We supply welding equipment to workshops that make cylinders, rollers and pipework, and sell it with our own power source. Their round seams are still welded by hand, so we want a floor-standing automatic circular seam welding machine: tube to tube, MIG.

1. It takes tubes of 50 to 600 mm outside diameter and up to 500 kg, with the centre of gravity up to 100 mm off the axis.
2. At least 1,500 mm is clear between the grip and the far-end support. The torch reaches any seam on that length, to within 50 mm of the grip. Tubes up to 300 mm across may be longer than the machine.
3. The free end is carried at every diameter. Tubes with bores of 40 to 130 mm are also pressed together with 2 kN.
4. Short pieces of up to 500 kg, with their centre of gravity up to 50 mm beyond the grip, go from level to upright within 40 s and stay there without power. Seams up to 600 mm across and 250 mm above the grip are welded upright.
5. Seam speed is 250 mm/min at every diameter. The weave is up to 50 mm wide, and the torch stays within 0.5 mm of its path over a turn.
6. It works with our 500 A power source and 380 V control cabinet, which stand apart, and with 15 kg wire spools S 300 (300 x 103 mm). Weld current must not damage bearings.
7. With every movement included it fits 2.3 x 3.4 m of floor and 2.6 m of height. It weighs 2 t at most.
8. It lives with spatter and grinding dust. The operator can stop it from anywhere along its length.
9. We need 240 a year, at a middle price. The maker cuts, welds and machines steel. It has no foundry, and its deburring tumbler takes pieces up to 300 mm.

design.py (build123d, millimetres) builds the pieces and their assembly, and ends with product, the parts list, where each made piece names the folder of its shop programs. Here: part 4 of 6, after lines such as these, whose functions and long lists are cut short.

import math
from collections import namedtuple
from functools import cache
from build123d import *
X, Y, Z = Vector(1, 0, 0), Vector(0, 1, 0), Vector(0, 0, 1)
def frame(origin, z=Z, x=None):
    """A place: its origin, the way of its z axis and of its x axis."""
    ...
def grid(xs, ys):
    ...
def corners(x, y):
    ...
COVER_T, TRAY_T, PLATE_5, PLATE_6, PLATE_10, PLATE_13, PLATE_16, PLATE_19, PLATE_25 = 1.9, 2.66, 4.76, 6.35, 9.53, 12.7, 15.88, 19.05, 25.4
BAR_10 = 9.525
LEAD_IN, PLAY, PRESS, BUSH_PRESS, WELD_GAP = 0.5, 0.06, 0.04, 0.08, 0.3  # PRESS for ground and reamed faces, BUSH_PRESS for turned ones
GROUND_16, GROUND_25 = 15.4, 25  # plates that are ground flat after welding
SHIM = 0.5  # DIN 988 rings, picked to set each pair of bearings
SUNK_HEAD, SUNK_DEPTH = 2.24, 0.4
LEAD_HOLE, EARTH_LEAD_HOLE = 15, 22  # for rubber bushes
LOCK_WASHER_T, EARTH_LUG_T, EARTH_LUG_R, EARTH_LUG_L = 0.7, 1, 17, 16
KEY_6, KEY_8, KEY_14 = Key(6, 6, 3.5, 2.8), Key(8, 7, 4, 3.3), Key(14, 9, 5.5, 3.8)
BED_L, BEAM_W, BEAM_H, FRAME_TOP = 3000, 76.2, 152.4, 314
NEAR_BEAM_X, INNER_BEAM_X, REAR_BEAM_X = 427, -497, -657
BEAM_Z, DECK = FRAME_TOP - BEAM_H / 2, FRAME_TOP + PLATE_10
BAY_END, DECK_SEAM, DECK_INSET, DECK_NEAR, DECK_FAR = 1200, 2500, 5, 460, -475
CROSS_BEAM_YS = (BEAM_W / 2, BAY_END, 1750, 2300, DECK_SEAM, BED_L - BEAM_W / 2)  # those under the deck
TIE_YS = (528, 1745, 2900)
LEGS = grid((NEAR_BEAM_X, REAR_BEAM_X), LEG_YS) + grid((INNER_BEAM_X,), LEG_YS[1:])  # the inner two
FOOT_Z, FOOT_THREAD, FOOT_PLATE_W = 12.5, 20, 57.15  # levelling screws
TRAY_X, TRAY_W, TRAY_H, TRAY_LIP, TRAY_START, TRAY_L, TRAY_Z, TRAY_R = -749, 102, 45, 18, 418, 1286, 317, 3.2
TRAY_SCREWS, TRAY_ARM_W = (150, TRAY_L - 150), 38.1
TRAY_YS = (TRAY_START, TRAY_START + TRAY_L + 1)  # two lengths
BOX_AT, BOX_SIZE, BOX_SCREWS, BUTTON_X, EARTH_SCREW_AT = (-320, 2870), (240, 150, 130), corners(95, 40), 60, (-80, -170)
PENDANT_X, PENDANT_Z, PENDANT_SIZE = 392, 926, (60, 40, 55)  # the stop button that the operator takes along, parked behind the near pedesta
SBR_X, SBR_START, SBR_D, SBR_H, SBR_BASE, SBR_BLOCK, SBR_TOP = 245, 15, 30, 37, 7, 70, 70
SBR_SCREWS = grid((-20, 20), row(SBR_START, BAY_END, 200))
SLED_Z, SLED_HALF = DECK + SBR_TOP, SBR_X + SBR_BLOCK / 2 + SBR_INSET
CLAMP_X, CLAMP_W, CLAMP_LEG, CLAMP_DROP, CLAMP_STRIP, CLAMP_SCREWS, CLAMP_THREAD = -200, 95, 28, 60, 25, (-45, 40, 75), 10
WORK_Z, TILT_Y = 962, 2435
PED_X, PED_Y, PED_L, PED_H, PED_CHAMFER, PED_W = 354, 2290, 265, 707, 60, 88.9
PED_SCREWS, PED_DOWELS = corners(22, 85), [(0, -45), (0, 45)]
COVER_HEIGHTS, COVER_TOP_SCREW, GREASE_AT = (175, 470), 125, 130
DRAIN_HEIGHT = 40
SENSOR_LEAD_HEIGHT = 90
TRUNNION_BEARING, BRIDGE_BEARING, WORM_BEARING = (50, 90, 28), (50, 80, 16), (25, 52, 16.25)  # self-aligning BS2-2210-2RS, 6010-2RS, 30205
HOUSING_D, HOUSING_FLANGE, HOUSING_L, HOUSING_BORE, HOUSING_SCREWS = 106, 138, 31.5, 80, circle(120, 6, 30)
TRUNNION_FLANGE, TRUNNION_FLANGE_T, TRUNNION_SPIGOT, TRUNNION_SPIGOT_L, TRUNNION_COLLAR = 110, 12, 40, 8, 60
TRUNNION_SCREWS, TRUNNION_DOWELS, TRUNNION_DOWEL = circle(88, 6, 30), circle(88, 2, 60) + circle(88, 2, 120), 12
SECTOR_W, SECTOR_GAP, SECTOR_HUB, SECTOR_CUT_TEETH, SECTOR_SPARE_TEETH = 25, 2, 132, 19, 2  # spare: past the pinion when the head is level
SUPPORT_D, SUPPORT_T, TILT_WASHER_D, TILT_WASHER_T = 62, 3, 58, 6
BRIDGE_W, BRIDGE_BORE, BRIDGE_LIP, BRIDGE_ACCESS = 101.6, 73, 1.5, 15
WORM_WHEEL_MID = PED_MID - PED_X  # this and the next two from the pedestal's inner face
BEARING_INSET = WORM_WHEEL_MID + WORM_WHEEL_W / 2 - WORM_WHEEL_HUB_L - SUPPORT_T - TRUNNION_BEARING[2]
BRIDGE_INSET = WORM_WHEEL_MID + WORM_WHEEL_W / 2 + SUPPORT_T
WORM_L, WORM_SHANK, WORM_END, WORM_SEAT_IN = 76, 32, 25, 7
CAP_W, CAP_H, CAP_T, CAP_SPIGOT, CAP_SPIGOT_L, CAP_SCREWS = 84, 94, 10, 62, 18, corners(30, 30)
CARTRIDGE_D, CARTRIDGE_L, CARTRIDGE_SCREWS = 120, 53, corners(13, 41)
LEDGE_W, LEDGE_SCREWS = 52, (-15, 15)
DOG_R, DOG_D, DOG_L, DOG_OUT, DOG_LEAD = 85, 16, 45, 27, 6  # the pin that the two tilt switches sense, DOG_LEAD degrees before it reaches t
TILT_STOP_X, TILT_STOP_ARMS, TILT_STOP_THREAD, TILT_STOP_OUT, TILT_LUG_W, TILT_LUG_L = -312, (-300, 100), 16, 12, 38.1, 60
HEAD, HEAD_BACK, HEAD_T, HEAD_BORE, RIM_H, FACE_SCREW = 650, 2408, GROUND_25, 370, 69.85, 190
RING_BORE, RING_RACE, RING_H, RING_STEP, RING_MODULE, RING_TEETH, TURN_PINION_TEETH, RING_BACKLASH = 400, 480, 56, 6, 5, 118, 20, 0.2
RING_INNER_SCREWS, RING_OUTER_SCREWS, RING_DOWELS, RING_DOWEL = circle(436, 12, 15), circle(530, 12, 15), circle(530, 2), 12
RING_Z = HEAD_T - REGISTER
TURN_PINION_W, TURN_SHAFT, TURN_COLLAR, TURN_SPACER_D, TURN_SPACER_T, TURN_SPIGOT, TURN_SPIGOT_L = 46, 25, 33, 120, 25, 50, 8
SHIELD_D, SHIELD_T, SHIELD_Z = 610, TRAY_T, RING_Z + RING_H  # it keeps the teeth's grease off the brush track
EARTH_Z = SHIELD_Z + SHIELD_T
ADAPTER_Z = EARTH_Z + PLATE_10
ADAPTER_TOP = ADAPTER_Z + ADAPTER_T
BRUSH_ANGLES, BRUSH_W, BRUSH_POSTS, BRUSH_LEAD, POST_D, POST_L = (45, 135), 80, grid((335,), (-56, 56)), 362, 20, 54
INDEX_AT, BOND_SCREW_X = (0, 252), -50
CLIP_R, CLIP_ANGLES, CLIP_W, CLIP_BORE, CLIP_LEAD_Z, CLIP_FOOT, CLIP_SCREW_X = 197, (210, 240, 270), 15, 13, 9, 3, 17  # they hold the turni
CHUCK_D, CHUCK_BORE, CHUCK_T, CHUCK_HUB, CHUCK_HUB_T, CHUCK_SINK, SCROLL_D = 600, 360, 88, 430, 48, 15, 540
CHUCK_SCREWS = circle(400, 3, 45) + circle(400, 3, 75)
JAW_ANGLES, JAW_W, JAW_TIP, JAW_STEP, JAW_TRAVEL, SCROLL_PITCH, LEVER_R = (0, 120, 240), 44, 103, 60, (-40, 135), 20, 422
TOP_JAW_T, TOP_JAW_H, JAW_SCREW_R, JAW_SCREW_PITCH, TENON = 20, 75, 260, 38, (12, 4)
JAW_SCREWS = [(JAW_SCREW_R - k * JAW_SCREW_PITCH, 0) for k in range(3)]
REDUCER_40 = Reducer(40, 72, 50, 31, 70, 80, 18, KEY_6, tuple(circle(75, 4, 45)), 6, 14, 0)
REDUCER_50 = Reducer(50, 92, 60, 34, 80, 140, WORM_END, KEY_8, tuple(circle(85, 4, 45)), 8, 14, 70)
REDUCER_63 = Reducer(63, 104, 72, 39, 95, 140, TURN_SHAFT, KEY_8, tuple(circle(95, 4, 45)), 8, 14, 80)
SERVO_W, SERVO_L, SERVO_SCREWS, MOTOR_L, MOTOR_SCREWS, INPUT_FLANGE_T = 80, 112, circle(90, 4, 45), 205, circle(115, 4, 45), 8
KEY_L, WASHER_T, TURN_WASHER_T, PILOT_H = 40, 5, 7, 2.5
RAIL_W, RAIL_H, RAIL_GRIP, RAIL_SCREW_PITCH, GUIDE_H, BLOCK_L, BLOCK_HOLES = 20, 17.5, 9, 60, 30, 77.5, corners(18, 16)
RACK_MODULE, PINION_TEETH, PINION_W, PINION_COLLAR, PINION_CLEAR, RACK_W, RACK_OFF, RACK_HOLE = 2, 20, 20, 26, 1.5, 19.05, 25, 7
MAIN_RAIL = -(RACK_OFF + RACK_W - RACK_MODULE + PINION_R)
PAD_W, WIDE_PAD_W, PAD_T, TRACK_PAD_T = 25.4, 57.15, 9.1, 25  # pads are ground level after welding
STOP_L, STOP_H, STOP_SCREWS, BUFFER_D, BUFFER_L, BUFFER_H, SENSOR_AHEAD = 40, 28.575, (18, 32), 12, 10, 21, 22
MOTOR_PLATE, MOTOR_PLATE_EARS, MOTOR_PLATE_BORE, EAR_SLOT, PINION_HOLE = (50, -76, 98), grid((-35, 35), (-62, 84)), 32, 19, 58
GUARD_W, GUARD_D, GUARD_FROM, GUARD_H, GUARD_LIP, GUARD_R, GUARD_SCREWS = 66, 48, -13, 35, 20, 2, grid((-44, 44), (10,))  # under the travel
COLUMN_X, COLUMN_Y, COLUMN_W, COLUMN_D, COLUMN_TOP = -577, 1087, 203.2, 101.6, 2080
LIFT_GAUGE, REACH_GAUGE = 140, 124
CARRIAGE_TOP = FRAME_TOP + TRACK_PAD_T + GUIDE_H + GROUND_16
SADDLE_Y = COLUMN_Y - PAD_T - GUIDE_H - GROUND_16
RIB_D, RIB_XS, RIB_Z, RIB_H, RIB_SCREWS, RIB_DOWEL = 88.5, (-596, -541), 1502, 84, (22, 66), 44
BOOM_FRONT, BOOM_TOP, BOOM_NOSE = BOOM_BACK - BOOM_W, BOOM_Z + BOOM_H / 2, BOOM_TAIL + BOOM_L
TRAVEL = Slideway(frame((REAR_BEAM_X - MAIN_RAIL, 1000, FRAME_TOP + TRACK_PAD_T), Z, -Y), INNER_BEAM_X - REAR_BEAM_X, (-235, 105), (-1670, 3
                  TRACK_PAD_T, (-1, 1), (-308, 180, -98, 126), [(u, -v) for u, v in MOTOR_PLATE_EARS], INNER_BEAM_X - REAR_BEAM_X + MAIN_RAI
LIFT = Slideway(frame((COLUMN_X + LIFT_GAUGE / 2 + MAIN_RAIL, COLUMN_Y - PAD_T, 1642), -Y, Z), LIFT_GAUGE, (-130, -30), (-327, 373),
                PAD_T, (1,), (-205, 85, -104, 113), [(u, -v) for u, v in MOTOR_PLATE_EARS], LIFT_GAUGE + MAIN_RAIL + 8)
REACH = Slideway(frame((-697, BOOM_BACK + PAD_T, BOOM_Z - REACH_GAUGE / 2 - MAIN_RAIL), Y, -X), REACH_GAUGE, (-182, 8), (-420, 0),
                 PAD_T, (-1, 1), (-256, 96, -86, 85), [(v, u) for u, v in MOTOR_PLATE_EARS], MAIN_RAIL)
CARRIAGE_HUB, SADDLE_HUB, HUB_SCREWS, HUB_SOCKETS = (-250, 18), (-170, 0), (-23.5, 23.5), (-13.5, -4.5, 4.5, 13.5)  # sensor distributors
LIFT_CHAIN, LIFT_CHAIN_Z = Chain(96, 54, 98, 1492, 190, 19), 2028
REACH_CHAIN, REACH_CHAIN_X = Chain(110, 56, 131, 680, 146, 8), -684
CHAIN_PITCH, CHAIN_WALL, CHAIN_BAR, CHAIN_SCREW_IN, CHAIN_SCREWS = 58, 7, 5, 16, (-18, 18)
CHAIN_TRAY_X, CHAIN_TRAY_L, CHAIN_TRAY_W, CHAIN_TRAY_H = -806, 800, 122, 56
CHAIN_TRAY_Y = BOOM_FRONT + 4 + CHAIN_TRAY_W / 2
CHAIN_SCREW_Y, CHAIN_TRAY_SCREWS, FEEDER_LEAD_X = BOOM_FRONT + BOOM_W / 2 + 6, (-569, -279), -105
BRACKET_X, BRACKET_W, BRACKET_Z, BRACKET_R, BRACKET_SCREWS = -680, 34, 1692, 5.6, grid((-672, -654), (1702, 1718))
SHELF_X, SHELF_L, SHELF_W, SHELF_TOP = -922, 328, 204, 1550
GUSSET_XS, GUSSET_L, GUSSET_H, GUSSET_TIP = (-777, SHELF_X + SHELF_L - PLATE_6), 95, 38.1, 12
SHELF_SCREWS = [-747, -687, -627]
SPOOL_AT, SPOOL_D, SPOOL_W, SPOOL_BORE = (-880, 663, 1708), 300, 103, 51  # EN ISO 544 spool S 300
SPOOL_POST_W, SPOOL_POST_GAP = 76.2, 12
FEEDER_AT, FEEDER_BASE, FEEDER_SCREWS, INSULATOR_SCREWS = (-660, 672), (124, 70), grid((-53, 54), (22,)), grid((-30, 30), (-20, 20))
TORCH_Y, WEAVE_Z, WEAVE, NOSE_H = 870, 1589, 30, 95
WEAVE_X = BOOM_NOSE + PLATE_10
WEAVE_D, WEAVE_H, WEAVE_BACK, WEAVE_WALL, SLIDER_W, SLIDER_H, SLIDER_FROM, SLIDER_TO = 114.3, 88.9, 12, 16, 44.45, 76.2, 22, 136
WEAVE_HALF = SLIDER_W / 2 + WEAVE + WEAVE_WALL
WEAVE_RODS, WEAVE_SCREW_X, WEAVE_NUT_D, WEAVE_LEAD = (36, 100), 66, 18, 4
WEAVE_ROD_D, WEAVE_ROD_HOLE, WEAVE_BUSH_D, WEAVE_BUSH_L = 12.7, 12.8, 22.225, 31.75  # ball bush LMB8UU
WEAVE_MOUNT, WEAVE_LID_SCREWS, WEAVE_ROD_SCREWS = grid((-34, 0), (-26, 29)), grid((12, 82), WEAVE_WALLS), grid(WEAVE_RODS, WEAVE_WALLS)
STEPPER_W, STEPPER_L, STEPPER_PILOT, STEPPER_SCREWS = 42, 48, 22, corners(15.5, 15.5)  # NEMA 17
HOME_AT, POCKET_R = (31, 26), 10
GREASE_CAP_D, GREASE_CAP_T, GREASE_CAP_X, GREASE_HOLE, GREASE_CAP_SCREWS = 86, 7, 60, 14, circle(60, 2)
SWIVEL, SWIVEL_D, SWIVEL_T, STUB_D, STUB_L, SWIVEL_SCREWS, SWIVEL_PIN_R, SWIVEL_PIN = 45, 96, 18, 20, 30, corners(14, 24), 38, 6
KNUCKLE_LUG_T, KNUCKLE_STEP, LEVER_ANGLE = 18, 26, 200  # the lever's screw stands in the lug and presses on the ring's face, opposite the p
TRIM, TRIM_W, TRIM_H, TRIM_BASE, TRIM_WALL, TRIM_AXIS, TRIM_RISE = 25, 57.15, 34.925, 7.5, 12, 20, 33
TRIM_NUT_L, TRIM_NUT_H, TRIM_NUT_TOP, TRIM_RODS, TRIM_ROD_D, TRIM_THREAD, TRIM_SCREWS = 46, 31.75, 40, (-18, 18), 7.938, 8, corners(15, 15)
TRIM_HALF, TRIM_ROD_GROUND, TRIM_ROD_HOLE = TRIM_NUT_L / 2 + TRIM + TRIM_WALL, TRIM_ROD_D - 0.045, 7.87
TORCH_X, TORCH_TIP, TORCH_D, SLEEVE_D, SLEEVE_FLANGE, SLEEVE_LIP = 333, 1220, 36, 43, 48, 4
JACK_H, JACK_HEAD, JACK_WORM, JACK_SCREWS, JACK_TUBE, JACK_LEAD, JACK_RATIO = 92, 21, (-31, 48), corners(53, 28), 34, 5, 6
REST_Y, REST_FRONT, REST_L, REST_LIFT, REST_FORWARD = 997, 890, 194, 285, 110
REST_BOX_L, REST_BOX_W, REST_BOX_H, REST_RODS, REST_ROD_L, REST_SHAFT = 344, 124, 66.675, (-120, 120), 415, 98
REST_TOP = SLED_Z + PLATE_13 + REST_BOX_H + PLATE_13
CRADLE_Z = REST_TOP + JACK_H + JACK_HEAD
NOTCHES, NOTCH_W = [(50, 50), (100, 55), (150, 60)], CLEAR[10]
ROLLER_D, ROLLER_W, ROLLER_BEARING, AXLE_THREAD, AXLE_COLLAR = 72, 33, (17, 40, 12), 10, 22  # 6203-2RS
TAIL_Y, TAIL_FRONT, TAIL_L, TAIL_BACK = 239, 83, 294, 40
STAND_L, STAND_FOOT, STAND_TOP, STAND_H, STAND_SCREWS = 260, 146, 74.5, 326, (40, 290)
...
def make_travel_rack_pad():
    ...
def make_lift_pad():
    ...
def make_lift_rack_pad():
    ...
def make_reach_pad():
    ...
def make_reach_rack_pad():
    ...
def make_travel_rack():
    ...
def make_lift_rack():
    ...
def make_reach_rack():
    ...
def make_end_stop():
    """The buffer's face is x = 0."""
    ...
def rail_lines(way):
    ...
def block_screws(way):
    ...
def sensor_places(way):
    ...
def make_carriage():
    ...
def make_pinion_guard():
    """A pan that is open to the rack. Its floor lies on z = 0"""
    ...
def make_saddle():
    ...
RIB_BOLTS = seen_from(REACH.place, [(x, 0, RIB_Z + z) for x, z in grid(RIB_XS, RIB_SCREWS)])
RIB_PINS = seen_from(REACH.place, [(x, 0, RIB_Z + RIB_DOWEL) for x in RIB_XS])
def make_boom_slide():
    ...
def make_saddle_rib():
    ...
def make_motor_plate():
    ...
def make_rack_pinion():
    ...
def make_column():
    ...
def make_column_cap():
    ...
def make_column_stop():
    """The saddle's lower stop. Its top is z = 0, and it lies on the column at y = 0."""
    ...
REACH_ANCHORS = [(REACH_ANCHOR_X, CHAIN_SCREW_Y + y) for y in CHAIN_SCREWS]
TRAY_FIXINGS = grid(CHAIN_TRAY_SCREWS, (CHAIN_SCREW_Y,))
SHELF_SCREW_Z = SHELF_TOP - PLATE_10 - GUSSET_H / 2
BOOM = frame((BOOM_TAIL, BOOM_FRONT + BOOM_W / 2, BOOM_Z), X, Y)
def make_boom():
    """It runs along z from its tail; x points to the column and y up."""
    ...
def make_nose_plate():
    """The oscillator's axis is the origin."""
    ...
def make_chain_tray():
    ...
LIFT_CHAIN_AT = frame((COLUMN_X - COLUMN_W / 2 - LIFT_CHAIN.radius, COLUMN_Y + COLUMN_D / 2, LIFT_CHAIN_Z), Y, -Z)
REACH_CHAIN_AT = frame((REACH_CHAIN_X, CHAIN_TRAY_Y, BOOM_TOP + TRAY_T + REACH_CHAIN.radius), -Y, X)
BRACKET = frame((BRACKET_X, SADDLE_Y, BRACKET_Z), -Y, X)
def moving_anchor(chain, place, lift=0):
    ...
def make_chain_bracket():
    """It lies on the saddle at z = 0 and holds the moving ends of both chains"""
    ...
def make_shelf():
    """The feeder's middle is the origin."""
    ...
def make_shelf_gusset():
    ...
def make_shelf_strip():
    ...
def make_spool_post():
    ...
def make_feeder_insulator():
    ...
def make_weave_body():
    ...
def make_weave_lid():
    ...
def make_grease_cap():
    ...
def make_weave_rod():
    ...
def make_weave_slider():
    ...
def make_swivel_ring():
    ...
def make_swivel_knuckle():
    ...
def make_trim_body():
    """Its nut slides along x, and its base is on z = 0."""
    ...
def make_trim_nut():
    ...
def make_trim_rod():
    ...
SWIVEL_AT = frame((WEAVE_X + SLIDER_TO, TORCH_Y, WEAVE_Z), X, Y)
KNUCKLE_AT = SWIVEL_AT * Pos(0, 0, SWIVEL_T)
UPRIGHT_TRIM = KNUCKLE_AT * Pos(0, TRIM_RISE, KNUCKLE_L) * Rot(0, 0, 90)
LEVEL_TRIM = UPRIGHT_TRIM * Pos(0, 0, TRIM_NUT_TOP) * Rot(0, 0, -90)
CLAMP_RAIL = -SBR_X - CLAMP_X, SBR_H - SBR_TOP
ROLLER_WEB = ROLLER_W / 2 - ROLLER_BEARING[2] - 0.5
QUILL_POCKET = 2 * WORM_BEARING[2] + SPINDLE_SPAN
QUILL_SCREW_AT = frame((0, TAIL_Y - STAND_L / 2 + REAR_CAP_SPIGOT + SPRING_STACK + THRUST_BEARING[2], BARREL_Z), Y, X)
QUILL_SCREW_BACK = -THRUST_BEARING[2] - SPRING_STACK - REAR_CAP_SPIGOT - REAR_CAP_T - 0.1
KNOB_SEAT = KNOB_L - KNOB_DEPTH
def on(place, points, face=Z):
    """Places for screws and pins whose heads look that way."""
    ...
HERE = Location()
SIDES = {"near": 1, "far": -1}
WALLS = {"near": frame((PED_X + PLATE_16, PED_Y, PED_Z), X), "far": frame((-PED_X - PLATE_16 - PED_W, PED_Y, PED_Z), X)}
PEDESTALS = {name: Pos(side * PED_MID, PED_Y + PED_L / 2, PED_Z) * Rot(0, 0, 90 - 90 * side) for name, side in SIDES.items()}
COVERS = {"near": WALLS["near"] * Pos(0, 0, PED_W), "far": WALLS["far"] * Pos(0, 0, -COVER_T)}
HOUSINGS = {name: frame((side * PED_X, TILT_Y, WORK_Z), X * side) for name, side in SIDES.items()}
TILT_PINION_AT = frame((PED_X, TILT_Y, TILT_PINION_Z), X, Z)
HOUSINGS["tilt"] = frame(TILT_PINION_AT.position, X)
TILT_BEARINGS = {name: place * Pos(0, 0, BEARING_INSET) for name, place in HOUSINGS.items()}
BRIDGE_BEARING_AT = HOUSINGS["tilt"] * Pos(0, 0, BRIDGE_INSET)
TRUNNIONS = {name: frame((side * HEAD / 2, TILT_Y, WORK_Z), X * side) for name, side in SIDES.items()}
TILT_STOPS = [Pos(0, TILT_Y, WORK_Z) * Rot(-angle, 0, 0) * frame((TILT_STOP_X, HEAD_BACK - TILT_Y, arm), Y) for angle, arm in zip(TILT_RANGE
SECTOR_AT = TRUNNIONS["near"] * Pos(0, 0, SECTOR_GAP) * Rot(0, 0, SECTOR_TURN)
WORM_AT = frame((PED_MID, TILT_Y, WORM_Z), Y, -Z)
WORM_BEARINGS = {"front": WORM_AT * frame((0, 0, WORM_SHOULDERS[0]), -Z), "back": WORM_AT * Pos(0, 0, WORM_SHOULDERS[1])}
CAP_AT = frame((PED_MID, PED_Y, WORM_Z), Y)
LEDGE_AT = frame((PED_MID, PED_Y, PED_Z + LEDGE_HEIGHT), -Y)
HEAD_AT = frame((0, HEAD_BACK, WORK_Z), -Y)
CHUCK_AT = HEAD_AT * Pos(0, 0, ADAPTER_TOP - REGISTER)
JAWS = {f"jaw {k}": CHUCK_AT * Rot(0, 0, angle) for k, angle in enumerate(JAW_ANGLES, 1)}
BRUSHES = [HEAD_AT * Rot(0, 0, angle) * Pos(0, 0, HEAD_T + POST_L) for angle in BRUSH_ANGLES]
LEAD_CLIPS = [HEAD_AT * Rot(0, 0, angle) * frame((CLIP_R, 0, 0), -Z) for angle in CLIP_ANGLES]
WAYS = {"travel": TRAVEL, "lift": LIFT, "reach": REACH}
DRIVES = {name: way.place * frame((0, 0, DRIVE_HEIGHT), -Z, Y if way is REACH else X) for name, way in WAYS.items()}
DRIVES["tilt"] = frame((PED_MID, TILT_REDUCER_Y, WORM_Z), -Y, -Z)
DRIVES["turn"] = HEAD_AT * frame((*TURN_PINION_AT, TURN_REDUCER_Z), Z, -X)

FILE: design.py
REDUCERS = {**dict.fromkeys(WAYS, REDUCER_40), "tilt": REDUCER_50, "turn": REDUCER_63}
MOTORS = {name: DRIVES[name] * frame((size.flange, size.centres, 0), -X) for name, size in REDUCERS.items()}
MOTOR_CASES = {name: MOTORS[name] * Rot(0, 0, angle) for name, angle in dict(travel=-90, lift=0, reach=180, tilt=0, turn=90).items()}
STOPS = {name: [way.place * Pos(face, v, 0) * Rot(0, 0, 90 - 90 * side) for face, side in stop_places(way) for v in rail_lines(way)] for name, way in WAYS.items()}
COLUMN_AT = Pos(COLUMN_X, COLUMN_Y + COLUMN_D / 2, CARRIAGE_TOP)
COLUMN_STOP_AT = Pos(COLUMN_X, COLUMN_Y, LIFT.place.position.Z + rail_ends(LIFT)[0] - BUFFER_L)
HUBS = {"travel": TRAVEL.place * Pos(*CARRIAGE_HUB, GUIDE_H + GROUND_16), "lift": LIFT.place * Pos(*SADDLE_HUB, GUIDE_H + GROUND_16)}

WEAVE_AT = Pos(WEAVE_X, TORCH_Y, WEAVE_Z)
STEPPER_AT = WEAVE_AT * frame((WEAVE_SCREW_X, WEAVE_HALF, 0), -Y)
GREASE_CAP_AT = WEAVE_AT * Pos(GREASE_CAP_X, 0, WEAVE_H / 2 + PLATE_6)
LEVER_AT = KNUCKLE_AT * Pos(0, -SWIVEL_PIN_R, 0) * Rot(0, 0, LEVER_ANGLE)
TRIMS = {"upright": UPRIGHT_TRIM, "level": LEVEL_TRIM}
KNOBS = {name: place * frame((TRIM_HALF + 0.05, 0, TRIM_AXIS), X) for name, place in TRIMS.items()}
TRIM_LOCKS = {name: place * frame((0, TRIM_RODS[0] - TRIM_ROD_GROUND / 2, TRIM_AXIS), -Y) for name, place in TRIMS.items()}
TORCH_AT = Pos(TORCH_X, TORCH_Y, TORCH_TIP)
SPOOL = frame(SPOOL_AT, -Y)
FEEDER = Pos(*FEEDER_AT, SHELF_TOP + PLATE_19)
STRIP_AT = frame((GUSSET_XS[0] + PLATE_6, BOOM_FRONT, SHELF_SCREW_Z), -Y)

SLEDS = {"rest": (Pos(0, REST_FRONT, SLED_Z), REST_L), "tailstock": (Pos(0, TAIL_FRONT, SLED_Z), TAIL_L)}
CLAMPS = {name: sled * frame((CLAMP_X, 0, 0), -Y) for name, (sled, _) in SLEDS.items()}
CLAMPS["tailstock back"] = SLEDS["tailstock"][0] * frame((-CLAMP_X, TAIL_L, 0), Y, -X)
TOMMIES = {name: place * frame((CLAMP_RAIL[0] + SBR_D / 2, CLAMP_RAIL[1], PLATE_19 / 2), X, -Z) for name, place in CLAMPS.items()}
JACKS = {"rest": Pos(0, REST_Y, REST_TOP), "tailstock": Pos(0, TAIL_Y, TAIL_SHELF_TOP)}
BOSSES = {"rest": on(JACKS["rest"], at(grid(REST_RODS, (0,)), 0)), "tailstock": on(JACKS["tailstock"], at(TAIL_RODS, 0))}
RODS = {name: [boss * Pos(0, 0, JACK_H + JACK_HEAD) for boss in places] for name, places in BOSSES.items()}
TAIL_BUSHES = [boss * frame((0, 0, z), way) for z, way in ((TAIL_BOSS_H, Z), (-TAIL_BOSS_BELOW, -Z)) for boss in BOSSES["tailstock"]]
STOP_COLLARS = [boss * Pos(0, 0, -TAIL_BOSS_BELOW - TAIL_BUSH_FLANGE_T - TAIL_LIFT) * Rot(0, 0, -90) for boss in BOSSES["tailstock"]]
BARREL_LOCK_AT = BOSSES["tailstock"][1] * frame(((PRESS - TAIL_ROD_D) / 2, 0, BARREL_LOCK_Z), -X)
WHEELS = {"rest": JACKS["rest"] * frame((JACK_WORM[0], -REST_SHAFT, JACK_WORM[1]), -Y), "tailstock": JACKS["tailstock"] * frame((JACK_WORM[0], TAIL_SHAFT, JACK_WORM[1]), Y)}
REST_BOX_AT = Pos(0, REST_Y, SLED_Z + PLATE_13)
CRADLE_AT = Pos(0, REST_Y, CRADLE_Z)
ROLLERS = [CRADLE_AT * frame((side * NOTCHES[-1][0], 0, NOTCHES[-1][1] - (NOTCH_W - AXLE_THREAD) / 2), Y) for side in (1, -1)]
ROLLER_BEARINGS = {name: [roller * frame((0, 0, side * ROLLER_WEB), Z * side) for side in (1, -1)] for name, roller in zip(SIDES, ROLLERS)}
BARREL_AT = frame((0, TAIL_Y, BARREL_Z), Y)
FOOT_AT = Pos(0, TAIL_Y, BARREL_Z - BARREL_FLAT - PLATE_16)
GUIDE_AT, REAR_CAP_AT = BARREL_AT * Pos(0, 0, STAND_L / 2), BARREL_AT * frame((0, 0, -STAND_L / 2), -Z)
QUILL_AT = frame((0, QUILL_FRONT, BARREL_Z), Y)
QUILL_KNOB_AT = QUILL_SCREW_AT * frame((0, 0, QUILL_SCREW_BACK), -Z)

SPINDLE_BEARINGS = {"front": QUILL_AT * Pos(0, 0, -WORM_BEARING[2]), "back": QUILL_AT * frame((0, 0, WORM_BEARING[2] - QUILL_POCKET), -Z)}
BOX = Pos(*BOX_AT, DECK)
PENDANT = Pos(PENDANT_X, PED_Y + PED_L, PENDANT_Z)
EARTH_POINTS = {"bed": BOX * Pos(EARTH_SCREW_AT) * Rot(0, 0, 90), "head": HEAD_AT * frame((BOND_SCREW_X, HEAD / 2, HEAD_T / 2), Y, -Z)}
EARTH_LUGS = {"bed": EARTH_POINTS["bed"] * frame((0, 0, LOCK_WASHER_T + EARTH_LUG_T), -Z), "head": EARTH_POINTS["head"] * Pos(0, 0, LOCK_WASHER_T)}

# A group of copies is a body of that name, unless it is named here
BODY_OF = {"near": "bed", "far": "bed", "front": "bed", "back": "bed", "tilt": "bed", "turn": "head", "travel": "carriage", "lift": "saddle", "reach": "saddle",
           "travel track": "bed", "lift track": "carriage", "reach track": "boom", "near trunnion": "head", "far trunnion": "head", "tilt trunnion": "tilt pinion",
           "front worm": "tilt output", "back worm": "tilt output", "upright": "knuckle", "level": "upright slide", "level slide": "torch",
           "front quill": "quill", "back quill": "quill", "front cone": "cone", "back cone": "cone", "near axle": "cradle", "far axle": "cradle", "tailstock back": "tailstock"}
Copy = namedtuple("Copy", "name piece group place standard")
COPIES = []


def copies(name, piece, groups):
    """The piece at each place of each group; the copies are noted for the bodies and the order of assembly."""
    placed = []
    for group, places in groups.items():
        for place in places if isinstance(places, list) else [places]:
            COPIES.append(Copy(f"{name}-{sum(c.piece == name for c in COPIES) + 1}", name, group, place, piece.label))
            placed.append(place * piece)
    return placed


def each(places, place=lambda p: p, suffix=""):
    """The same place worked out for each of several groups."""
    return {f"{name} {suffix}".strip(): place(value) for name, value in places.items()}


def only(places, *names):
    return {name: places[name] for name in names}


if __name__ == "__main__":
    servo_drives, motor_drives = only(DRIVES, *WAYS), only(MOTORS, "tilt", "turn")
    rest_jack, tail_jack = screw_jack(REST_LIFT, -REST_SHAFT), screw_jack(TAIL_STROKE, TAIL_SHAFT)
    carrier_top, side_40, side_63 = GUIDE_H + GROUND_16, REDUCER_40.width / 2, REDUCER_63.width / 2
    reach_span = tuple(CHAIN_TRAY_Y - y for _, y in REACH_ANCHORS)
    lift_chain, reach_chain = drag_chain(LIFT_CHAIN, CHAIN_SCREWS), drag_chain(REACH_CHAIN, reach_span)
    shaft_ends = {**each(servo_drives, lambda p: p * frame((0, 0, -side_40), -Z), "output"), "knuckle stub": KNUCKLE_AT * Pos(0, 0, STUB_L + 0.1), "quill screw": QUILL_KNOB_AT * Pos(0, 0, KNOB_SEAT)}
    BODY_OF["knuckle stub"] = "slider"
    turn_ends = [DRIVES["turn"] * frame((0, 0, -side_63), -Z), DRIVES["turn"] * Pos(0, 0, TURN_PINION_FROM + TURN_PINION_W)]
    under, thrust_ring = Pos(0, 0, -SHIM), THRUST_BEARING[2] / 2

    assembly = Compound(children=[
        *copies("Long beam", make_long_beam(), {"bed": [frame((x, PLATE_5, BEAM_Z), Y) for x in (NEAR_BEAM_X, INNER_BEAM_X, REAR_BEAM_X)]}),  # Long beam
        *copies("Beam cap", make_beam_cap(), {"bed": [frame((x, y, BEAM_Z), way) for x in (NEAR_BEAM_X, INNER_BEAM_X, REAR_BEAM_X) for y, way in ((PLATE_5, -Y), (BED_L - PLATE_5, Y))]}),  # Beam cap
        *copies("Cross beam", make_cross_beam(), {"bed": [frame((INNER_BEAM_X + BEAM_W / 2, y, BEAM_Z), X) for y in CROSS_BEAM_YS]}),  # Cross beam
        *copies("Track tie", make_track_tie(), {"bed": [frame((REAR_BEAM_X + BEAM_W / 2, y, BEAM_Z), X) for y in TIE_YS]}),  # Track tie
        *copies("Bay beam", make_bay_beam(), {"bed": [frame((x, BEAM_W, FRAME_TOP - BEAM_W / 2), Y) for x in (SBR_X, -SBR_X)]}),  # Bay beam
        *copies("Leg", make_leg(), {"bed": on(HERE, at(LEGS, FOOT_Z))}),  # Leg
        *copies("Foot plate", make_foot_plate(), {"bed": on(HERE, at(LEGS, FOOT_Z))}),  # Foot plate
        *copies("Levelling screw", hex_bolt(FOOT_THREAD, 50, 30, FOOT_Z), {"bed": on(HERE, at(LEGS, FOOT_Z), -Z)}),  # Levelling screw
        *copies("Near deck strip", make_near_deck_strip(), {"bed": Pos(0, DECK_INSET, FRAME_TOP)}),  # Near deck strip
        *copies("Far deck strip", make_far_deck_strip(), {"bed": Pos(0, DECK_INSET, FRAME_TOP)}),  # Far deck strip
        *copies("Deck", make_deck(), {"bed": Pos(0, BAY_END, FRAME_TOP)}),  # Deck
        *copies("Head deck", make_head_deck(), {"bed": Pos(0, DECK_SEAM, FRAME_TOP)}),  # Head deck
        *copies("Pedestal seat", make_pedestal_seat(), each(PEDESTALS, lambda p: p * Pos(0, 0, -GROUND_16))),  # Pedestal seat
        *copies("Tray arm", make_tray_arm(), {"bed": [Pos(TRAY_X, y + along, TRAY_Z) for y in TRAY_YS for along in TRAY_SCREWS]}),  # Tray arm
        *copies("Cable tray", make_cable_tray(), {"bed": [Pos(TRAY_X, y, TRAY_Z) for y in TRAY_YS]}),  # Cable tray
        *copies("Tray screw", button_screw(6, 12), {"bed": [Pos(TRAY_X - TRAY_W / 4, y + along, TRAY_Z + TRAY_T) for y in TRAY_YS for along in TRAY_SCREWS]}),  # Tray screw
        *copies("Round rail", make_round_rail(), {"bed": [Pos(x, 0, DECK) for x in (SBR_X, -SBR_X)]}),  # Round rail
        *copies("Round rail screw", cap_screw(6, 16), {"bed": [p for x in (SBR_X, -SBR_X) for p in on(Pos(x, 0, DECK), at(SBR_SCREWS, SBR_BASE))]}),  # Round rail screw
        *copies("Terminal box", make_terminal_box(), {"bed": BOX}),  # Terminal box
        *copies("Box screw", button_screw(5, 10), {"bed": on(BOX, at(BOX_SCREWS, 2))}),  # Box screw
        *copies("Lock washer", sleeve(6.4, 11, LOCK_WASHER_T, 0), EARTH_POINTS),  # Lock washer
        *copies("Earth lug", make_earth_lug(), EARTH_LUGS),  # Earth lug
        *copies("Bonding screw", button_screw(6, 10), each(EARTH_POINTS, lambda p: p * Pos(0, 0, LOCK_WASHER_T + EARTH_LUG_T))),  # Bonding screw
        *copies("Terminal strip", make_terminal_strip(), {"bed": BOX}),  # Terminal strip
        *copies("Box lid", make_box_lid(), {"bed": BOX * Pos(0, 0, BOX_SIZE[2])}),  # Box lid
        *copies("Box lid screw", button_screw(4, 10), {"bed": on(BOX, at(corners(BOX_SIZE[0] / 2 - 7, BOX_SIZE[1] / 2 - 7), BOX_SIZE[2] + 2))}),  # Box lid screw
        *copies("Stop button", make_stop_button(), {"bed": BOX * Pos(BUTTON_X, 0, BOX_SIZE[2] + 2)}),  # Stop button
        *copies("Button nut", nut(22, 27, 5), {"bed": on(BOX, [(BUTTON_X, 0, BOX_SIZE[2])], -Z)}),  # Button nut
        *copies("Pendant", pendant()[0], {"bed": PENDANT}),  # Pendant
        *copies("Pendant button", pendant()[1], {"bed": PENDANT}),  # Pendant button

        *copies("Near pedestal plate", make_near_pedestal_plate(), {"near": WALLS["near"] * Pos(0, 0, -PLATE_16)}),  # Near pedestal plate
        *copies("Far pedestal plate", make_far_pedestal_plate(), {"far": WALLS["far"] * Pos(0, 0, PED_W)}),  # Far pedestal plate
        *copies("Near front wall", make_near_front_wall(), only(WALLS, "near")),  # Near front wall
        *copies("Far front wall", make_far_front_wall(), only(WALLS, "far")),  # Far front wall
        *copies("Near back wall", make_near_back_wall(), only(WALLS, "near")),  # Near back wall
        *copies("Far back wall", make_far_back_wall(), only(WALLS, "far")),  # Far back wall
        *copies("Near top wall", make_near_top_wall(), only(WALLS, "near")),  # Near top wall
        *copies("Far top wall", make_far_top_wall(), only(WALLS, "far")),  # Far top wall
        *copies("Slant wall", make_slant_wall(), each(WALLS, lambda p: p * Pos(0, PED_H - PED_CHAMFER, 0) * Rot(0, 0, 45))),  # Slant wall
        *copies("Pedestal base", make_pedestal_base(), PEDESTALS),  # Pedestal base
        *copies("Bridge", make_bridge(), {"near": BRIDGE_BEARING_AT * Pos(0, 0, -BRIDGE_LIP)}),  # Bridge
        *copies("Drain screw", button_screw(8, 10), {"far": on(WALLS["far"], [(0, DRAIN_HEIGHT, PED_W / 2)], -X)}),  # Drain screw
        *copies("Tilt lug", make_tilt_lug(), {"far": TILT_STOPS}),  # Tilt lug
        *copies("Tilt stop screw", hex_bolt(TILT_STOP_THREAD, 70, 24, 10), {"far": [stop * Pos(0, 0, 70) for stop in TILT_STOPS]}),  # Tilt stop screw
        *copies("Tilt stop nut", make_stop_nut(), {"far": [stop * Pos(0, 0, TILT_STOP_OUT + TILT_LUG_W) for stop in TILT_STOPS]}),  # Tilt stop nut
        *copies("Lead bush", cable_bush(LEAD_HOLE, 9), {"far": on(WALLS["far"], [(PED_L, SENSOR_LEAD_HEIGHT, PED_W / 2)], X),
                                                        "boom": Pos(FEEDER_LEAD_X, CHAIN_SCREW_Y, BOOM_TOP)}),  # Lead bush
        *copies("Pedestal screw", cap_screw(12, 25), each(PEDESTALS, lambda p: on(p, at(PED_SCREWS, PLATE_13)))),  # Pedestal screw
        *copies("Pedestal dowel", dowel(10, 24), each(PEDESTALS, lambda p: on(p, at(PED_DOWELS, PLATE_13 - 24)))),  # Pedestal dowel
        *copies("Pedestal cover", make_pedestal_cover(), COVERS),  # Pedestal cover
        *copies("Cover screw", button_screw(4, 10), {"near": on(COVERS["near"], at(COVER_SCREWS, COVER_T)), "far": on(COVERS["far"], at(COVER_SCREWS, 0), -Z)}),  # Cover screw
        *copies("Grease nipple", make_grease_nipple(), {"near": on(WALLS["near"], [(GREASE_AT, PED_H, PED_W / 2)], Y)}),  # Grease nipple
        *copies("Trunnion housing", make_trunnion_housing(), HOUSINGS),  # Trunnion housing
        *copies("Housing screw", sunk_screw(6, 30), each(HOUSINGS, lambda p: on(p, at(HOUSING_SCREWS, HOUSING_L)))),  # Housing screw
        *copies("Trunnion bearing inner", sealed_bearing(TRUNNION_BEARING)[0], each(TILT_BEARINGS, suffix="trunnion")),  # Trunnion bearing inner
        *copies("Trunnion bearing outer", sealed_bearing(TRUNNION_BEARING)[1], TILT_BEARINGS),  # Trunnion bearing outer
        *copies("Trunnion shim", sleeve(TRUNNION_BEARING[0] + 0.1, SUPPORT_D, SHIM, 0), each(only(TILT_BEARINGS, *SIDES), lambda p: p * under, "trunnion")),  # Trunnion shim
        *copies("Tilt pin", dowel(DOG_D, DOG_L), {"head": frame((DOG_L - DOG_OUT - HEAD / 2, TILT_Y, WORK_Z - DOG_R), -X)}),  # Tilt pin
        *copies("Tilt sector", make_tilt_sector(), {"head": SECTOR_AT}),  # Tilt sector
        *copies("Sector screw", sunk_screw(10, 50), {"head": on(TRUNNIONS["near"], at(TRUNNION_SCREWS, SECTOR_GAP + SECTOR_W))}),  # Sector screw
        *copies("Sector dowel", dowel(TRUNNION_DOWEL, 40), {"head": on(TRUNNIONS["near"], at(TRUNNION_DOWELS, SECTOR_GAP + SECTOR_W - 40))}),  # Sector dowel
        *copies("Tilt pinion", make_tilt_pinion(), {"tilt pinion": TILT_PINION_AT}),  # Tilt pinion
        *copies("Worm wheel", make_worm_wheel(), {"tilt pinion": TILT_PINION_AT * Pos(0, 0, WORM_WHEEL_MID)}),  # Worm wheel
        *copies("Wheel key", make_wheel_key(), {"tilt pinion": [TILT_PINION_AT * Pos(0, 0, WHEEL_KEY_AT) * Rot(0, 0, angle) for angle in (0, 180)]}),  # Wheel key
        *copies("Support ring", sleeve(TRUNNION_BEARING[0] + 0.1, SUPPORT_D, SUPPORT_T, 0), {"tilt pinion": on(TILT_PINION_AT, [(0, 0, BEARING_INSET + TRUNNION_BEARING[2]), (0, 0, BRIDGE_INSET - SUPPORT_T)])}),  # Support ring
        *copies("Bridge bearing inner", sealed_bearing(BRIDGE_BEARING)[0], {"tilt pinion": BRIDGE_BEARING_AT}),  # Bridge bearing inner
        *copies("Bridge bearing outer", sealed_bearing(BRIDGE_BEARING)[1], {"near": BRIDGE_BEARING_AT}),  # Bridge bearing outer
        *copies("Tilt washer", make_tilt_washer(), {"tilt pinion": BRIDGE_BEARING_AT * Pos(0, 0, BRIDGE_BEARING[2])}),  # Tilt washer
        *copies("Tilt shaft screw", sunk_screw(8, 20), {"tilt pinion": BRIDGE_BEARING_AT * Pos(0, 0, BRIDGE_BEARING[2] + TILT_WASHER_T)}),  # Tilt shaft screw
        *copies("Tilt worm", make_tilt_worm(), {"tilt output": WORM_AT}),  # Tilt worm
        *copies("Taper bearing cone", taper_bearing(WORM_BEARING)[0], {**each(WORM_BEARINGS, suffix="worm"), **each(SPINDLE_BEARINGS, suffix="cone")}),  # Taper bearing cone
        *copies("Taper bearing cup", taper_bearing(WORM_BEARING)[1], {**WORM_BEARINGS, **each(SPINDLE_BEARINGS, suffix="quill")}),  # Taper bearing cup
        *copies("Bearing shim", sleeve(WORM_BEARING[0] + 0.1, 35, SHIM, 0), {"front worm": WORM_BEARINGS["front"] * under, "front cone": SPINDLE_BEARINGS["front"] * under}),  # Bearing shim
        *copies("Worm cap", make_worm_cap(), {"near": CAP_AT}),  # Worm cap
        *copies("Worm cap screw", cap_screw(8, 20), {"near": on(CAP_AT, at(CAP_SCREWS, -CAP_T), -Z)}),  # Worm cap screw
        *copies("Cap ledge", make_cap_ledge(), {"near": LEDGE_AT}),  # Cap ledge
        *copies("Ledge screw", cap_screw(6, 20), {"near": on(LEDGE_AT, at(grid(LEDGE_SCREWS, (0,)), BAR_10))}),  # Ledge screw
        *copies("Worm cartridge", make_worm_cartridge(), {"near": CAP_AT * Pos(0, 0, PED_L)}),  # Worm cartridge
        *copies("Cartridge screw", cap_screw(8, 25), {"near": on(CAP_AT, at(CARTRIDGE_SCREWS, PED_L - PLATE_13), -Z)}),  # Cartridge screw
        *copies("Tilt reducer screw", cap_screw(8, 55), {"near": on(CAP_AT, at(REDUCER_50.screws, PED_L + 8 + SUNK_DEPTH), -Z)}),  # Tilt reducer screw
        *copies("Tilt reducer", reducer(REDUCER_50)[0], only(DRIVES, "tilt")),  # Tilt reducer
        *copies("Tilt reducer wheel", reducer(REDUCER_50)[1], {"tilt output": DRIVES["tilt"]}),  # Tilt reducer wheel
        *copies("Tilt reducer worm", reducer(REDUCER_50)[2], {"tilt rotor": DRIVES["tilt"]}),  # Tilt reducer worm
        *copies("Tilt motor", make_motor(-1), only(MOTOR_CASES, "tilt")),  # Tilt motor
        *copies("Tilt motor cowl", make_motor_cowl(), only(MOTOR_CASES, "tilt")),  # Tilt motor cowl
        *copies("Tilt motor rotor", rotor(66, MOTOR_L - 48), {"tilt rotor": MOTORS["tilt"]}),  # Tilt motor rotor
        *copies("Motor bolt", hex_bolt(8, 16, 13, 5.3), each(motor_drives, lambda p: on(p, at(MOTOR_SCREWS, -8), -Z))),  # Motor bolt

        *copies("Head plate", make_head_plate(), {"head": HEAD_AT}),  # Head plate
        *copies("Head cheek", make_head_cheek(), {"head": [frame((x, TILT_Y, WORK_Z), X) for x in (HEAD / 2 - GROUND_25, -HEAD / 2)]}),  # Head cheek
        *copies("Head rim", make_head_rim(), {"head": [HEAD_AT * Rot(0, 0, angle) * Pos(0, (HEAD - BAR_10) / 2, HEAD_T) for angle in range(0, 360, 90)]}),  # Head rim
        *copies("Head face", make_head_face(), {"head": HEAD_AT * Pos(0, 0, HEAD_T + RIM_H)}),  # Head face
        *copies("Head apron", make_head_apron(), {"head": HEAD_AT * Pos(0, 0, HEAD_T + RIM_H)}),  # Head apron
        *copies("Face screw", button_screw(4, 10), {"head": on(HEAD_AT, at(FACE_SCREWS, HEAD_T + RIM_H + COVER_T))}),  # Face screw
        *copies("Trunnion", make_trunnion(), each(TRUNNIONS, suffix="trunnion")),  # Trunnion
        *copies("Trunnion screw", cap_screw(10, 35), {"far trunnion": on(TRUNNIONS["far"], at(TRUNNION_SCREWS, TRUNNION_FLANGE_T))}),  # Trunnion screw
        *copies("Trunnion dowel", dowel(TRUNNION_DOWEL, 24), {"far trunnion": on(TRUNNIONS["far"], at(TRUNNION_DOWELS, TRUNNION_FLANGE_T - 24))}),  # Trunnion dowel
        *copies("Slewing ring", make_slewing_inner(), {"head": HEAD_AT * Pos(0, 0, RING_Z)}),  # Slewing ring
        *copies("Slewing gear", make_slewing_gear(), {"chuck": HEAD_AT * Pos(0, 0, RING_Z)}),  # Slewing gear
        *copies("Ring screw", cap_screw(12, 40), {"head": on(HEAD_AT, at(RING_INNER_SCREWS, 0), -Z)}),  # Ring screw
        *copies("Ring dowel", dowel(RING_DOWEL, 45), {"chuck": on(HEAD_AT, at(RING_DOWELS, ADAPTER_TOP - 45))}),  # Ring dowel
        *copies("Grease shield", make_grease_shield(), {"chuck": HEAD_AT * Pos(0, 0, SHIELD_Z)}),  # Grease shield
        *copies("Earth ring", make_earth_ring(), {"chuck": HEAD_AT * Pos(0, 0, EARTH_Z)}),  # Earth ring
        *copies("Chuck adapter", make_chuck_adapter(), {"chuck": HEAD_AT * Pos(0, 0, ADAPTER_Z)}),  # Chuck adapter
        *copies("Adapter screw", cap_screw(12, 50), {"chuck": on(HEAD_AT, at(RING_OUTER_SCREWS, ADAPTER_TOP))}),  # Adapter screw
        *copies("Brush post", make_brush_post(), {"head": on(HEAD_AT, at(POSTS, HEAD_T))}),  # Brush post
        *copies("Post screw", cap_screw(6, 40), {"head": on(HEAD_AT, at(POSTS, 0), -Z)}),  # Post screw
        *copies("Brush holder", make_brush_holder(), {"head": BRUSHES}),  # Brush holder
        *copies("Earth brush", make_brush(), {"head": BRUSHES}),  # Earth brush
        *copies("Brush screw", cap_screw(6, 16), {"head": on(HEAD_AT, at(POSTS, HEAD_T + POST_L + 4))}),  # Brush screw
        *copies("Earth lead bush", cable_bush(EARTH_LEAD_HOLE, HEAD_T), {"head": on(HEAD_AT, at(EARTH_LEADS, 0), -Z)}),  # Earth lead bush
        *copies("Index switch", proximity_switch(RING_Z + RING_STEP - 2), {"head": on(HEAD_AT, at([INDEX_AT], 0), -Z)}),  # Index switch
        *copies("Lead clip", make_lead_clip(), {"head": LEAD_CLIPS}),  # Lead clip
        *copies("Clip screw", button_screw(5, 10), {"head": [clip * Pos(CLIP_SCREW_X, 0, CLIP_FOOT) for clip in LEAD_CLIPS]}),  # Clip screw
        *copies("Turn spacer", make_turn_spacer(), {"turn": DRIVES["turn"] * Pos(0, 0, side_63)}),  # Turn spacer
        *copies("Turn reducer", reducer(REDUCER_63)[0], only(DRIVES, "turn")),  # Turn reducer
        *copies("Turn reducer wheel", reducer(REDUCER_63)[1], {"turn output": DRIVES["turn"]}),  # Turn reducer wheel
        *copies("Turn reducer worm", reducer(REDUCER_63)[2], {"turn rotor": DRIVES["turn"]}),  # Turn reducer worm
        *copies("Turn reducer screw", sunk_screw(8, 60), {"turn": on(HEAD_AT, at(TURN_REDUCER_SCREWS, HEAD_T))}),  # Turn reducer screw
        *copies("Turn motor", make_motor(), only(MOTOR_CASES, "turn")),  # Turn motor
        *copies("Turn motor cowl", make_motor_cowl(), only(MOTOR_CASES, "turn")),  # Turn motor cowl
        *copies("Turn motor rotor", rotor(66, MOTOR_L - 48), {"turn rotor": MOTORS["turn"]}),  # Turn motor rotor
        *copies("Turn shaft", make_turn_shaft(), {"turn output": DRIVES["turn"]}),  # Turn shaft
        *copies("Turn key", parallel_key(KEY_8, TURN_SHAFT, KEY_L), {"turn output": [DRIVES["turn"] * Pos(0, 0, z) for z in (0, TURN_PINION_FROM + TURN_PINION_W / 2)]}),  # Turn key
        *copies("Worm key", parallel_key(KEY_8, WORM_END, KEY_L), {"tilt output": WORM_AT * Pos(0, 0, TILT_REDUCER_Y - TILT_Y)}),  # Worm key
        *copies("Turn pinion", make_turn_pinion(), {"turn output": DRIVES["turn"] * Pos(0, 0, TURN_PINION_FROM)}),  # Turn pinion
        *copies("Turn washer", make_turn_washer(), {"turn output": turn_ends}),  # Turn washer
        *copies("Turn shaft screw", sunk_screw(8, 20), {"turn output": [end * Pos(0, 0, TURN_WASHER_T) for end in turn_ends]}),  # Turn shaft screw
        *copies("Chuck body", make_chuck_body(), {"chuck": CHUCK_AT}),  # Chuck body
        *copies("Chuck scroll", make_chuck_scroll(), {"scroll": CHUCK_AT}),  # Chuck scroll
        *copies("Chuck lever", make_chuck_lever(), {"scroll": [CHUCK_AT * Rot(0, 0, angle) for angle in JAW_ANGLES]}),  # Chuck lever
        *copies("Chuck jaw", make_chuck_jaw(), JAWS),  # Chuck jaw
        *copies("Top jaw", make_top_jaw(), JAWS),  # Top jaw
        *copies("Jaw screw", cap_screw(12, 25), each(JAWS, lambda p: on(p, at(JAW_SCREWS[:2], CHUCK_T + TOP_JAW_T - 12 - SUNK_DEPTH)))),  # Jaw screw
        *copies("Chuck screw", cap_screw(12, 90), {"chuck": on(CHUCK_AT, at(CHUCK_SCREWS, CHUCK_T - CHUCK_SINK))}),  # Chuck screw

        *copies("Travel rack pad", make_travel_rack_pad(), {"travel track": TRAVEL.place * Pos(0, MAIN_RAIL, 0)}),  # Travel rack pad
        *copies("Travel pad", make_travel_pad(), {"travel track": TRAVEL.place * Pos(0, MAIN_RAIL + TRAVEL.gauge, 0)}),  # Travel pad
        *copies("Lift rack pad", make_lift_rack_pad(), {"lift track": LIFT.place * Pos(0, MAIN_RAIL, 0)}),  # Lift rack pad
        *copies("Lift pad", make_lift_pad(), {"lift track": LIFT.place * Pos(0, MAIN_RAIL + LIFT.gauge, 0)}),  # Lift pad
        *copies("Reach rack pad", make_reach_rack_pad(), {"reach track": REACH.place * Pos(0, MAIN_RAIL, 0)}),  # Reach rack pad
        *copies("Reach pad", make_reach_pad(), {"reach track": REACH.place * Pos(0, MAIN_RAIL + REACH.gauge, 0)}),  # Reach pad
        *copies("Travel rail", profile_rail(TRAVEL), {"travel track": on(TRAVEL.place, at(grid((0,), rail_lines(TRAVEL)), 0))}),  # Travel rail
        *copies("Lift rail", profile_rail(LIFT), {"lift track": on(LIFT.place, at(grid((0,), rail_lines(LIFT)), 0))}),  # Lift rail
        *copies("Reach rail", profile_rail(REACH), {"reach track": on(REACH.place, at(grid((0,), rail_lines(REACH)), 0))}),  # Reach rail
        *copies("Rail screw", cap_screw(5, 16), each(WAYS, lambda w: on(w.place, at(grid(rail_screws(w), rail_lines(w)), RAIL_GRIP)), "track")),  # Rail screw
        *copies("Travel rack", make_travel_rack(), {"travel track": TRAVEL.place * Pos(0, MAIN_RAIL + RACK_OFF, 0)}),  # Travel rack
        *copies("Lift rack", make_lift_rack(), {"lift track": LIFT.place * Pos(0, MAIN_RAIL + RACK_OFF, 0)}),  # Lift rack
        *copies("Reach rack", make_reach_rack(), {"reach track": REACH.place * Pos(0, MAIN_RAIL + RACK_OFF, 0)}),  # Reach rack
        *copies("Rack screw", cap_screw(5, 25), each(WAYS, lambda w: on(w.place, at(grid(rack_screws(w), (MAIN_RAIL + RACK_OFF + RACK_HOLE,)), RACK_W)), "track")),  # Rack screw
        *copies("End stop", make_end_stop(), each(STOPS, suffix="track")),  # End stop
        *copies("Stop screw", cap_screw(6, 30), each(STOPS, lambda stops: [p for stop in stops for p in on(stop, at(grid(STOP_SCREWS, (0,)), STOP_H - 6 - SUNK_DEPTH))], "track")),  # Stop screw
        *copies("Buffer", make_buffer(), {**each(STOPS, lambda stops: [stop * frame((0, 0, BUFFER_H), -X) for stop in stops], "track"),
                                          "carriage": on(COLUMN_STOP_AT, at(grid((-LIFT_GAUGE / 2, LIFT_GAUGE / 2), (-PAD_T - BUFFER_H,)), 0))}),  # Buffer
        *copies("Guide block", make_guide_block(), each(WAYS, lambda w: on(w.place, at(grid(w.blocks, rail_lines(w)), 0)))),  # Guide block
        *copies("Block screw", cap_screw(5, 16), each(WAYS, lambda w: on(w.place, at(block_screws(w), carrier_top - 5 - SUNK_DEPTH)))),  # Block screw
        *copies("Limit switch", proximity_switch(PLATE_16 - 0.2), {**each(WAYS, lambda w: on(w.place, at(sensor_places(w), carrier_top))), "far": on(WALLS["far"], at(TILT_SWITCHES, PED_W), -Z),
                                                                    "boom": on(WEAVE_AT, [(HOME_AT[0], WEAVE_HALF, HOME_AT[1])], Y)}),  # Limit switch
        *copies("Sensor hub", make_sensor_hub(), HUBS),  # Sensor hub
        *copies("Hub screw", cap_screw(4, 25), each(HUBS, lambda p: on(p, at(grid((0,), HUB_SCREWS), 16)))),  # Hub screw
        *copies("Motor plate", make_motor_plate(), each(servo_drives, lambda p: p * Pos(0, 0, side_40))),  # Motor plate
        *copies("Reducer screw", sunk_screw(6, 20), each(servo_drives, lambda p: on(p, at(REDUCER_40.screws, side_40 + PLATE_10)))),  # Reducer screw
        *copies("Motor plate screw", cap_screw(6, 20), each(servo_drives, lambda p: on(p, at(MOTOR_PLATE_EARS, side_40), -Z))),  # Motor plate screw
        *copies("Travel reducer", reducer(REDUCER_40)[0], only(DRIVES, "travel")),  # Travel reducer
        *copies("Saddle reducer", reducer(REDUCER_40)[0], only(DRIVES, "lift", "reach")),  # Saddle reducer

        *copies("Reducer wheel", reducer(REDUCER_40)[1], each(servo_drives, suffix="output")),  # Reducer wheel
        *copies("Reducer worm", reducer(REDUCER_40)[2], each(servo_drives, suffix="rotor")),  # Reducer worm
        *copies("Travel servo", make_servo(), only(MOTOR_CASES, "travel")),  # Travel servo
        *copies("Saddle servo", make_servo(), only(MOTOR_CASES, "lift", "reach")),  # Saddle servo
        *copies("Servo rotor", rotor(40, SERVO_L - 20), each(only(MOTORS, *WAYS), suffix="rotor")),  # Servo rotor
        *copies("Servo screw", cap_screw(5, 16), each(only(MOTORS, *WAYS), lambda p: on(p, at(SERVO_SCREWS, -8), -Z))),  # Servo screw
        *copies("Rack pinion", make_rack_pinion(), each(servo_drives, suffix="output")),  # Rack pinion
        *copies("Pinion key", parallel_key(KEY_6, REDUCER_40.bore, KEY_L), each(servo_drives, suffix="output")),  # Pinion key
        *copies("Shaft washer", make_shaft_washer(), shaft_ends),  # Shaft washer
        *copies("Shaft screw", sunk_screw(6, 16), each(shaft_ends, lambda p: p * Pos(0, 0, WASHER_T))),  # Shaft screw

        *copies("Carriage", make_carriage(), {"travel": TRAVEL.place * Pos(0, 0, GUIDE_H)}),  # Carriage
        *copies("Pinion guard", make_pinion_guard(), {"carriage": TRAVEL.place * Pos(0, 0, GUIDE_H - GUARD_H)}),  # Pinion guard
        *copies("Guard screw", button_screw(5, 10), {"carriage": on(TRAVEL.place, at(GUARD_SCREWS, GUIDE_H - COVER_T), -Z)}),  # Guard screw
        *copies("Column", make_column(), {"carriage": COLUMN_AT}),  # Column
        *copies("Column cap", make_column_cap(), {"carriage": COLUMN_AT * Pos(0, 0, COLUMN_TOP - CARRIAGE_TOP)}),  # Column cap
        *copies("Column stop", make_column_stop(), {"carriage": COLUMN_STOP_AT}),  # Column stop
        *copies("Saddle", make_saddle(), {"lift": LIFT.place * Pos(0, 0, GUIDE_H)}),  # Saddle
        *copies("Saddle rib", make_saddle_rib(), {"saddle": [frame((x, SADDLE_Y, RIB_Z), -Y) for x in RIB_XS]}),  # Saddle rib
        *copies("Boom slide", make_boom_slide(), {"reach": REACH.place * Pos(0, 0, GUIDE_H)}),  # Boom slide
        *copies("Rib screw", cap_screw(8, 20), {"saddle": on(REACH.place, at(RIB_BOLTS, GUIDE_H + 8 + SUNK_DEPTH), -Z)}),  # Rib screw
        *copies("Rib dowel", dowel(8, 24), {"saddle": on(REACH.place, at(RIB_PINS, carrier_top + 12), -Z)}),  # Rib dowel
        *copies("Chain bracket", make_chain_bracket(), {"saddle": BRACKET}),  # Chain bracket
        *copies("Bracket screw", cap_screw(6, 16), {"saddle": on(HERE, [(x, SADDLE_Y - PLATE_5, z) for x, z in BRACKET_SCREWS], -Y)}),  # Bracket screw
        *copies("Lift chain", lift_chain[0], {"carriage": LIFT_CHAIN_AT}),  # Lift chain
        *copies("Lift chain loop", lift_chain[1], {"saddle": LIFT_CHAIN_AT}),  # Lift chain loop
        *copies("Reach chain", reach_chain[0], {"boom": REACH_CHAIN_AT}),  # Reach chain
        *copies("Reach chain loop", reach_chain[1], {"saddle": REACH_CHAIN_AT}),  # Reach chain loop
        *copies("Chain screw", button_screw(5, 16), {"carriage": on(LIFT_CHAIN_AT, chain_anchor(LIFT_CHAIN, 0, LIFT_CHAIN.radius - CHAIN_BAR, CHAIN_SCREWS), Y),
                                                     "boom": on(REACH_CHAIN_AT, chain_anchor(REACH_CHAIN, 0, REACH_CHAIN.radius - CHAIN_BAR, reach_span), Y)}),  # Chain screw
        *copies("Chain end screw", button_screw(5, 10), {"lift": on(HERE, moving_anchor(LIFT_CHAIN, LIFT_CHAIN_AT, CHAIN_BAR), -X),
                                                         "reach": on(HERE, moving_anchor(REACH_CHAIN, REACH_CHAIN_AT, CHAIN_BAR))}),  # Chain end screw
        *copies("Boom", make_boom(), {"boom": BOOM}),  # Boom
        *copies("Nose plate", make_nose_plate(), {"boom": frame((BOOM_NOSE, TORCH_Y, WEAVE_Z), X)}),  # Nose plate
        *copies("Chain tray", make_chain_tray(), {"boom": Pos(CHAIN_TRAY_X, CHAIN_TRAY_Y, BOOM_TOP)}),  # Chain tray
        *copies("Chain tray screw", sunk_screw(4, 10), {"boom": on(HERE, at(TRAY_FIXINGS, BOOM_TOP + TRAY_T))}),  # Chain tray screw
        *copies("Shelf", make_shelf(), {"boom": Pos(*FEEDER_AT, SHELF_TOP - PLATE_10)}),  # Shelf
        *copies("Shelf gusset", make_shelf_gusset(), {"boom": [frame((x, BOOM_FRONT, SHELF_TOP - PLATE_10), X) for x in GUSSET_XS]}),  # Shelf gusset
        *copies("Shelf strip", make_shelf_strip(), {"boom": STRIP_AT}),  # Shelf strip
        *copies("Shelf screw", cap_screw(6, 16), {"boom": on(HERE, [(x, BOOM_FRONT - BAR_10, SHELF_SCREW_Z) for x in SHELF_SCREWS], -Y)}),  # Shelf screw
        *copies("Spool post", make_spool_post(), {"boom": SPOOL * Pos(0, 0, -SPOOL_POST_GAP - PLATE_10)}),  # Spool post
        *copies("Spool spindle", make_spool_spindle(), {"boom": SPOOL}),  # Spool spindle
        *copies("Spindle screw", cap_screw(12, 30), {"boom": on(SPOOL, [(0, 0, -SPOOL_POST_GAP - PLATE_10)], -Z)}),  # Spindle screw
        *copies("Spool hub", make_spool_hub(), {"spool": SPOOL}),  # Spool hub
        *copies("Wire spool", make_spool(), {"spool": SPOOL}),  # Wire spool
        *copies("Spool nut", make_spool_nut(), {"spool": SPOOL * Pos(0, 0, SPOOL_W)}),  # Spool nut
        *copies("Feeder insulator", make_feeder_insulator(), {"boom": Pos(*FEEDER_AT, SHELF_TOP)}),  # Feeder insulator
        *copies("Insulator screw", cap_screw(6, 25), {"boom": on(FEEDER, at(INSULATOR_SCREWS, -PLATE_19 - PLATE_10), -Z)}),  # Insulator screw
        *copies("Wire feeder", make_feeder(), {"boom": FEEDER}),  # Wire feeder
        *copies("Feeder screw", cap_screw(6, 20), {"boom": on(FEEDER, at(FEEDER_SCREWS, 6))}),  # Feeder screw

        *copies("Weave body", make_weave_body(), {"boom": WEAVE_AT}),  # Weave body
        *copies("Weave screw", sunk_screw(6, 20), {"boom": on(WEAVE_AT, [(WEAVE_BACK, y, z) for y, z in WEAVE_MOUNT], X)}),  # Weave screw
        *copies("Weave rod", make_weave_rod(), {"boom": on(WEAVE_AT, [(x, WEAVE_HALF, 0) for x in WEAVE_RODS], -Y)}),  # Weave rod
        *copies("Rod set screw", set_screw(6, 20), {"boom": on(WEAVE_AT, at(WEAVE_ROD_SCREWS, -WEAVE_ROD_D / 2 - 20), -Z)}),  # Rod set screw
        *copies("Weave slider", make_weave_slider(), {"slider": WEAVE_AT}),  # Weave slider
        *copies("Weave bush", sleeve(WEAVE_ROD_D + PLAY / 2, WEAVE_BUSH_D, WEAVE_BUSH_L), {"slider": on(WEAVE_AT, [(x, -WEAVE_BUSH_L / 2, 0) for x in WEAVE_RODS], Y)}),  # Weave bush
        *copies("Weave stepper", make_stepper(), {"boom": STEPPER_AT}),  # Weave stepper
        *copies("Ball screw", make_ball_screw(), {"weave rotor": STEPPER_AT}),  # Ball screw
        *copies("Ball nut", sleeve(8 + PLAY, WEAVE_NUT_D, 30), {"slider": STEPPER_AT * Pos(0, 0, WEAVE_HALF - 15)}),  # Ball nut
        *copies("Stepper screw", cap_screw(3, 55), {"boom": on(STEPPER_AT, at(STEPPER_SCREWS, -STEPPER_L), -Z)}),  # Stepper screw
        *copies("Ball nut screw", set_screw(6, 20), {"slider": WEAVE_AT * Pos(WEAVE_SCREW_X, 0, WEAVE_NUT_D / 2 + 20)}),  # Ball nut screw
        *copies("Weave lid", make_weave_lid(), {"boom": WEAVE_AT * Pos(0, 0, WEAVE_H / 2)}),  # Weave lid
        *copies("Grease cap", make_grease_cap(), {"boom": GREASE_CAP_AT}),  # Grease cap
        *copies("Lid screw", sunk_screw(4, 12), {"boom": on(WEAVE_AT, at(WEAVE_LID_SCREWS, WEAVE_H / 2 + PLATE_6)) + on(GREASE_CAP_AT, at(GREASE_CAP_SCREWS, GREASE_CAP_T))}),  # Lid screw
        *copies("Swivel ring", make_swivel_ring(), {"slider": SWIVEL_AT}),  # Swivel ring
        *copies("Swivel screw", sunk_screw(5, 30), {"slider": on(SWIVEL_AT, at(SWIVEL_SCREWS, SWIVEL_T))}),  # Swivel screw
        *copies("Swivel knuckle", make_swivel_knuckle(), {"knuckle": KNUCKLE_AT}),  # Swivel knuckle
        *copies("Swivel pin", dowel(SWIVEL_PIN, 20), {"knuckle": on(KNUCKLE_AT, [(0, SWIVEL_PIN_R, 14)], -Z)}),  # Swivel pin
        *copies("Swivel lever", make_swivel_lever(), {"swivel lever": LEVER_AT}),  # Swivel lever
        *copies("Trim body", make_trim_body(), TRIMS),  # Trim body
        *copies("Trim screw", sunk_screw(5, 16), each(TRIMS, lambda p: on(p, at(TRIM_SCREWS, TRIM_BASE)))),  # Trim screw
        *copies("Trim rod", make_trim_rod(), each(TRIMS, lambda p: on(p, [(-TRIM_HALF, y, TRIM_AXIS) for y in TRIM_RODS], X))),  # Trim rod
        *copies("Trim nut", make_trim_nut(), each(TRIMS, suffix="slide")),  # Trim nut
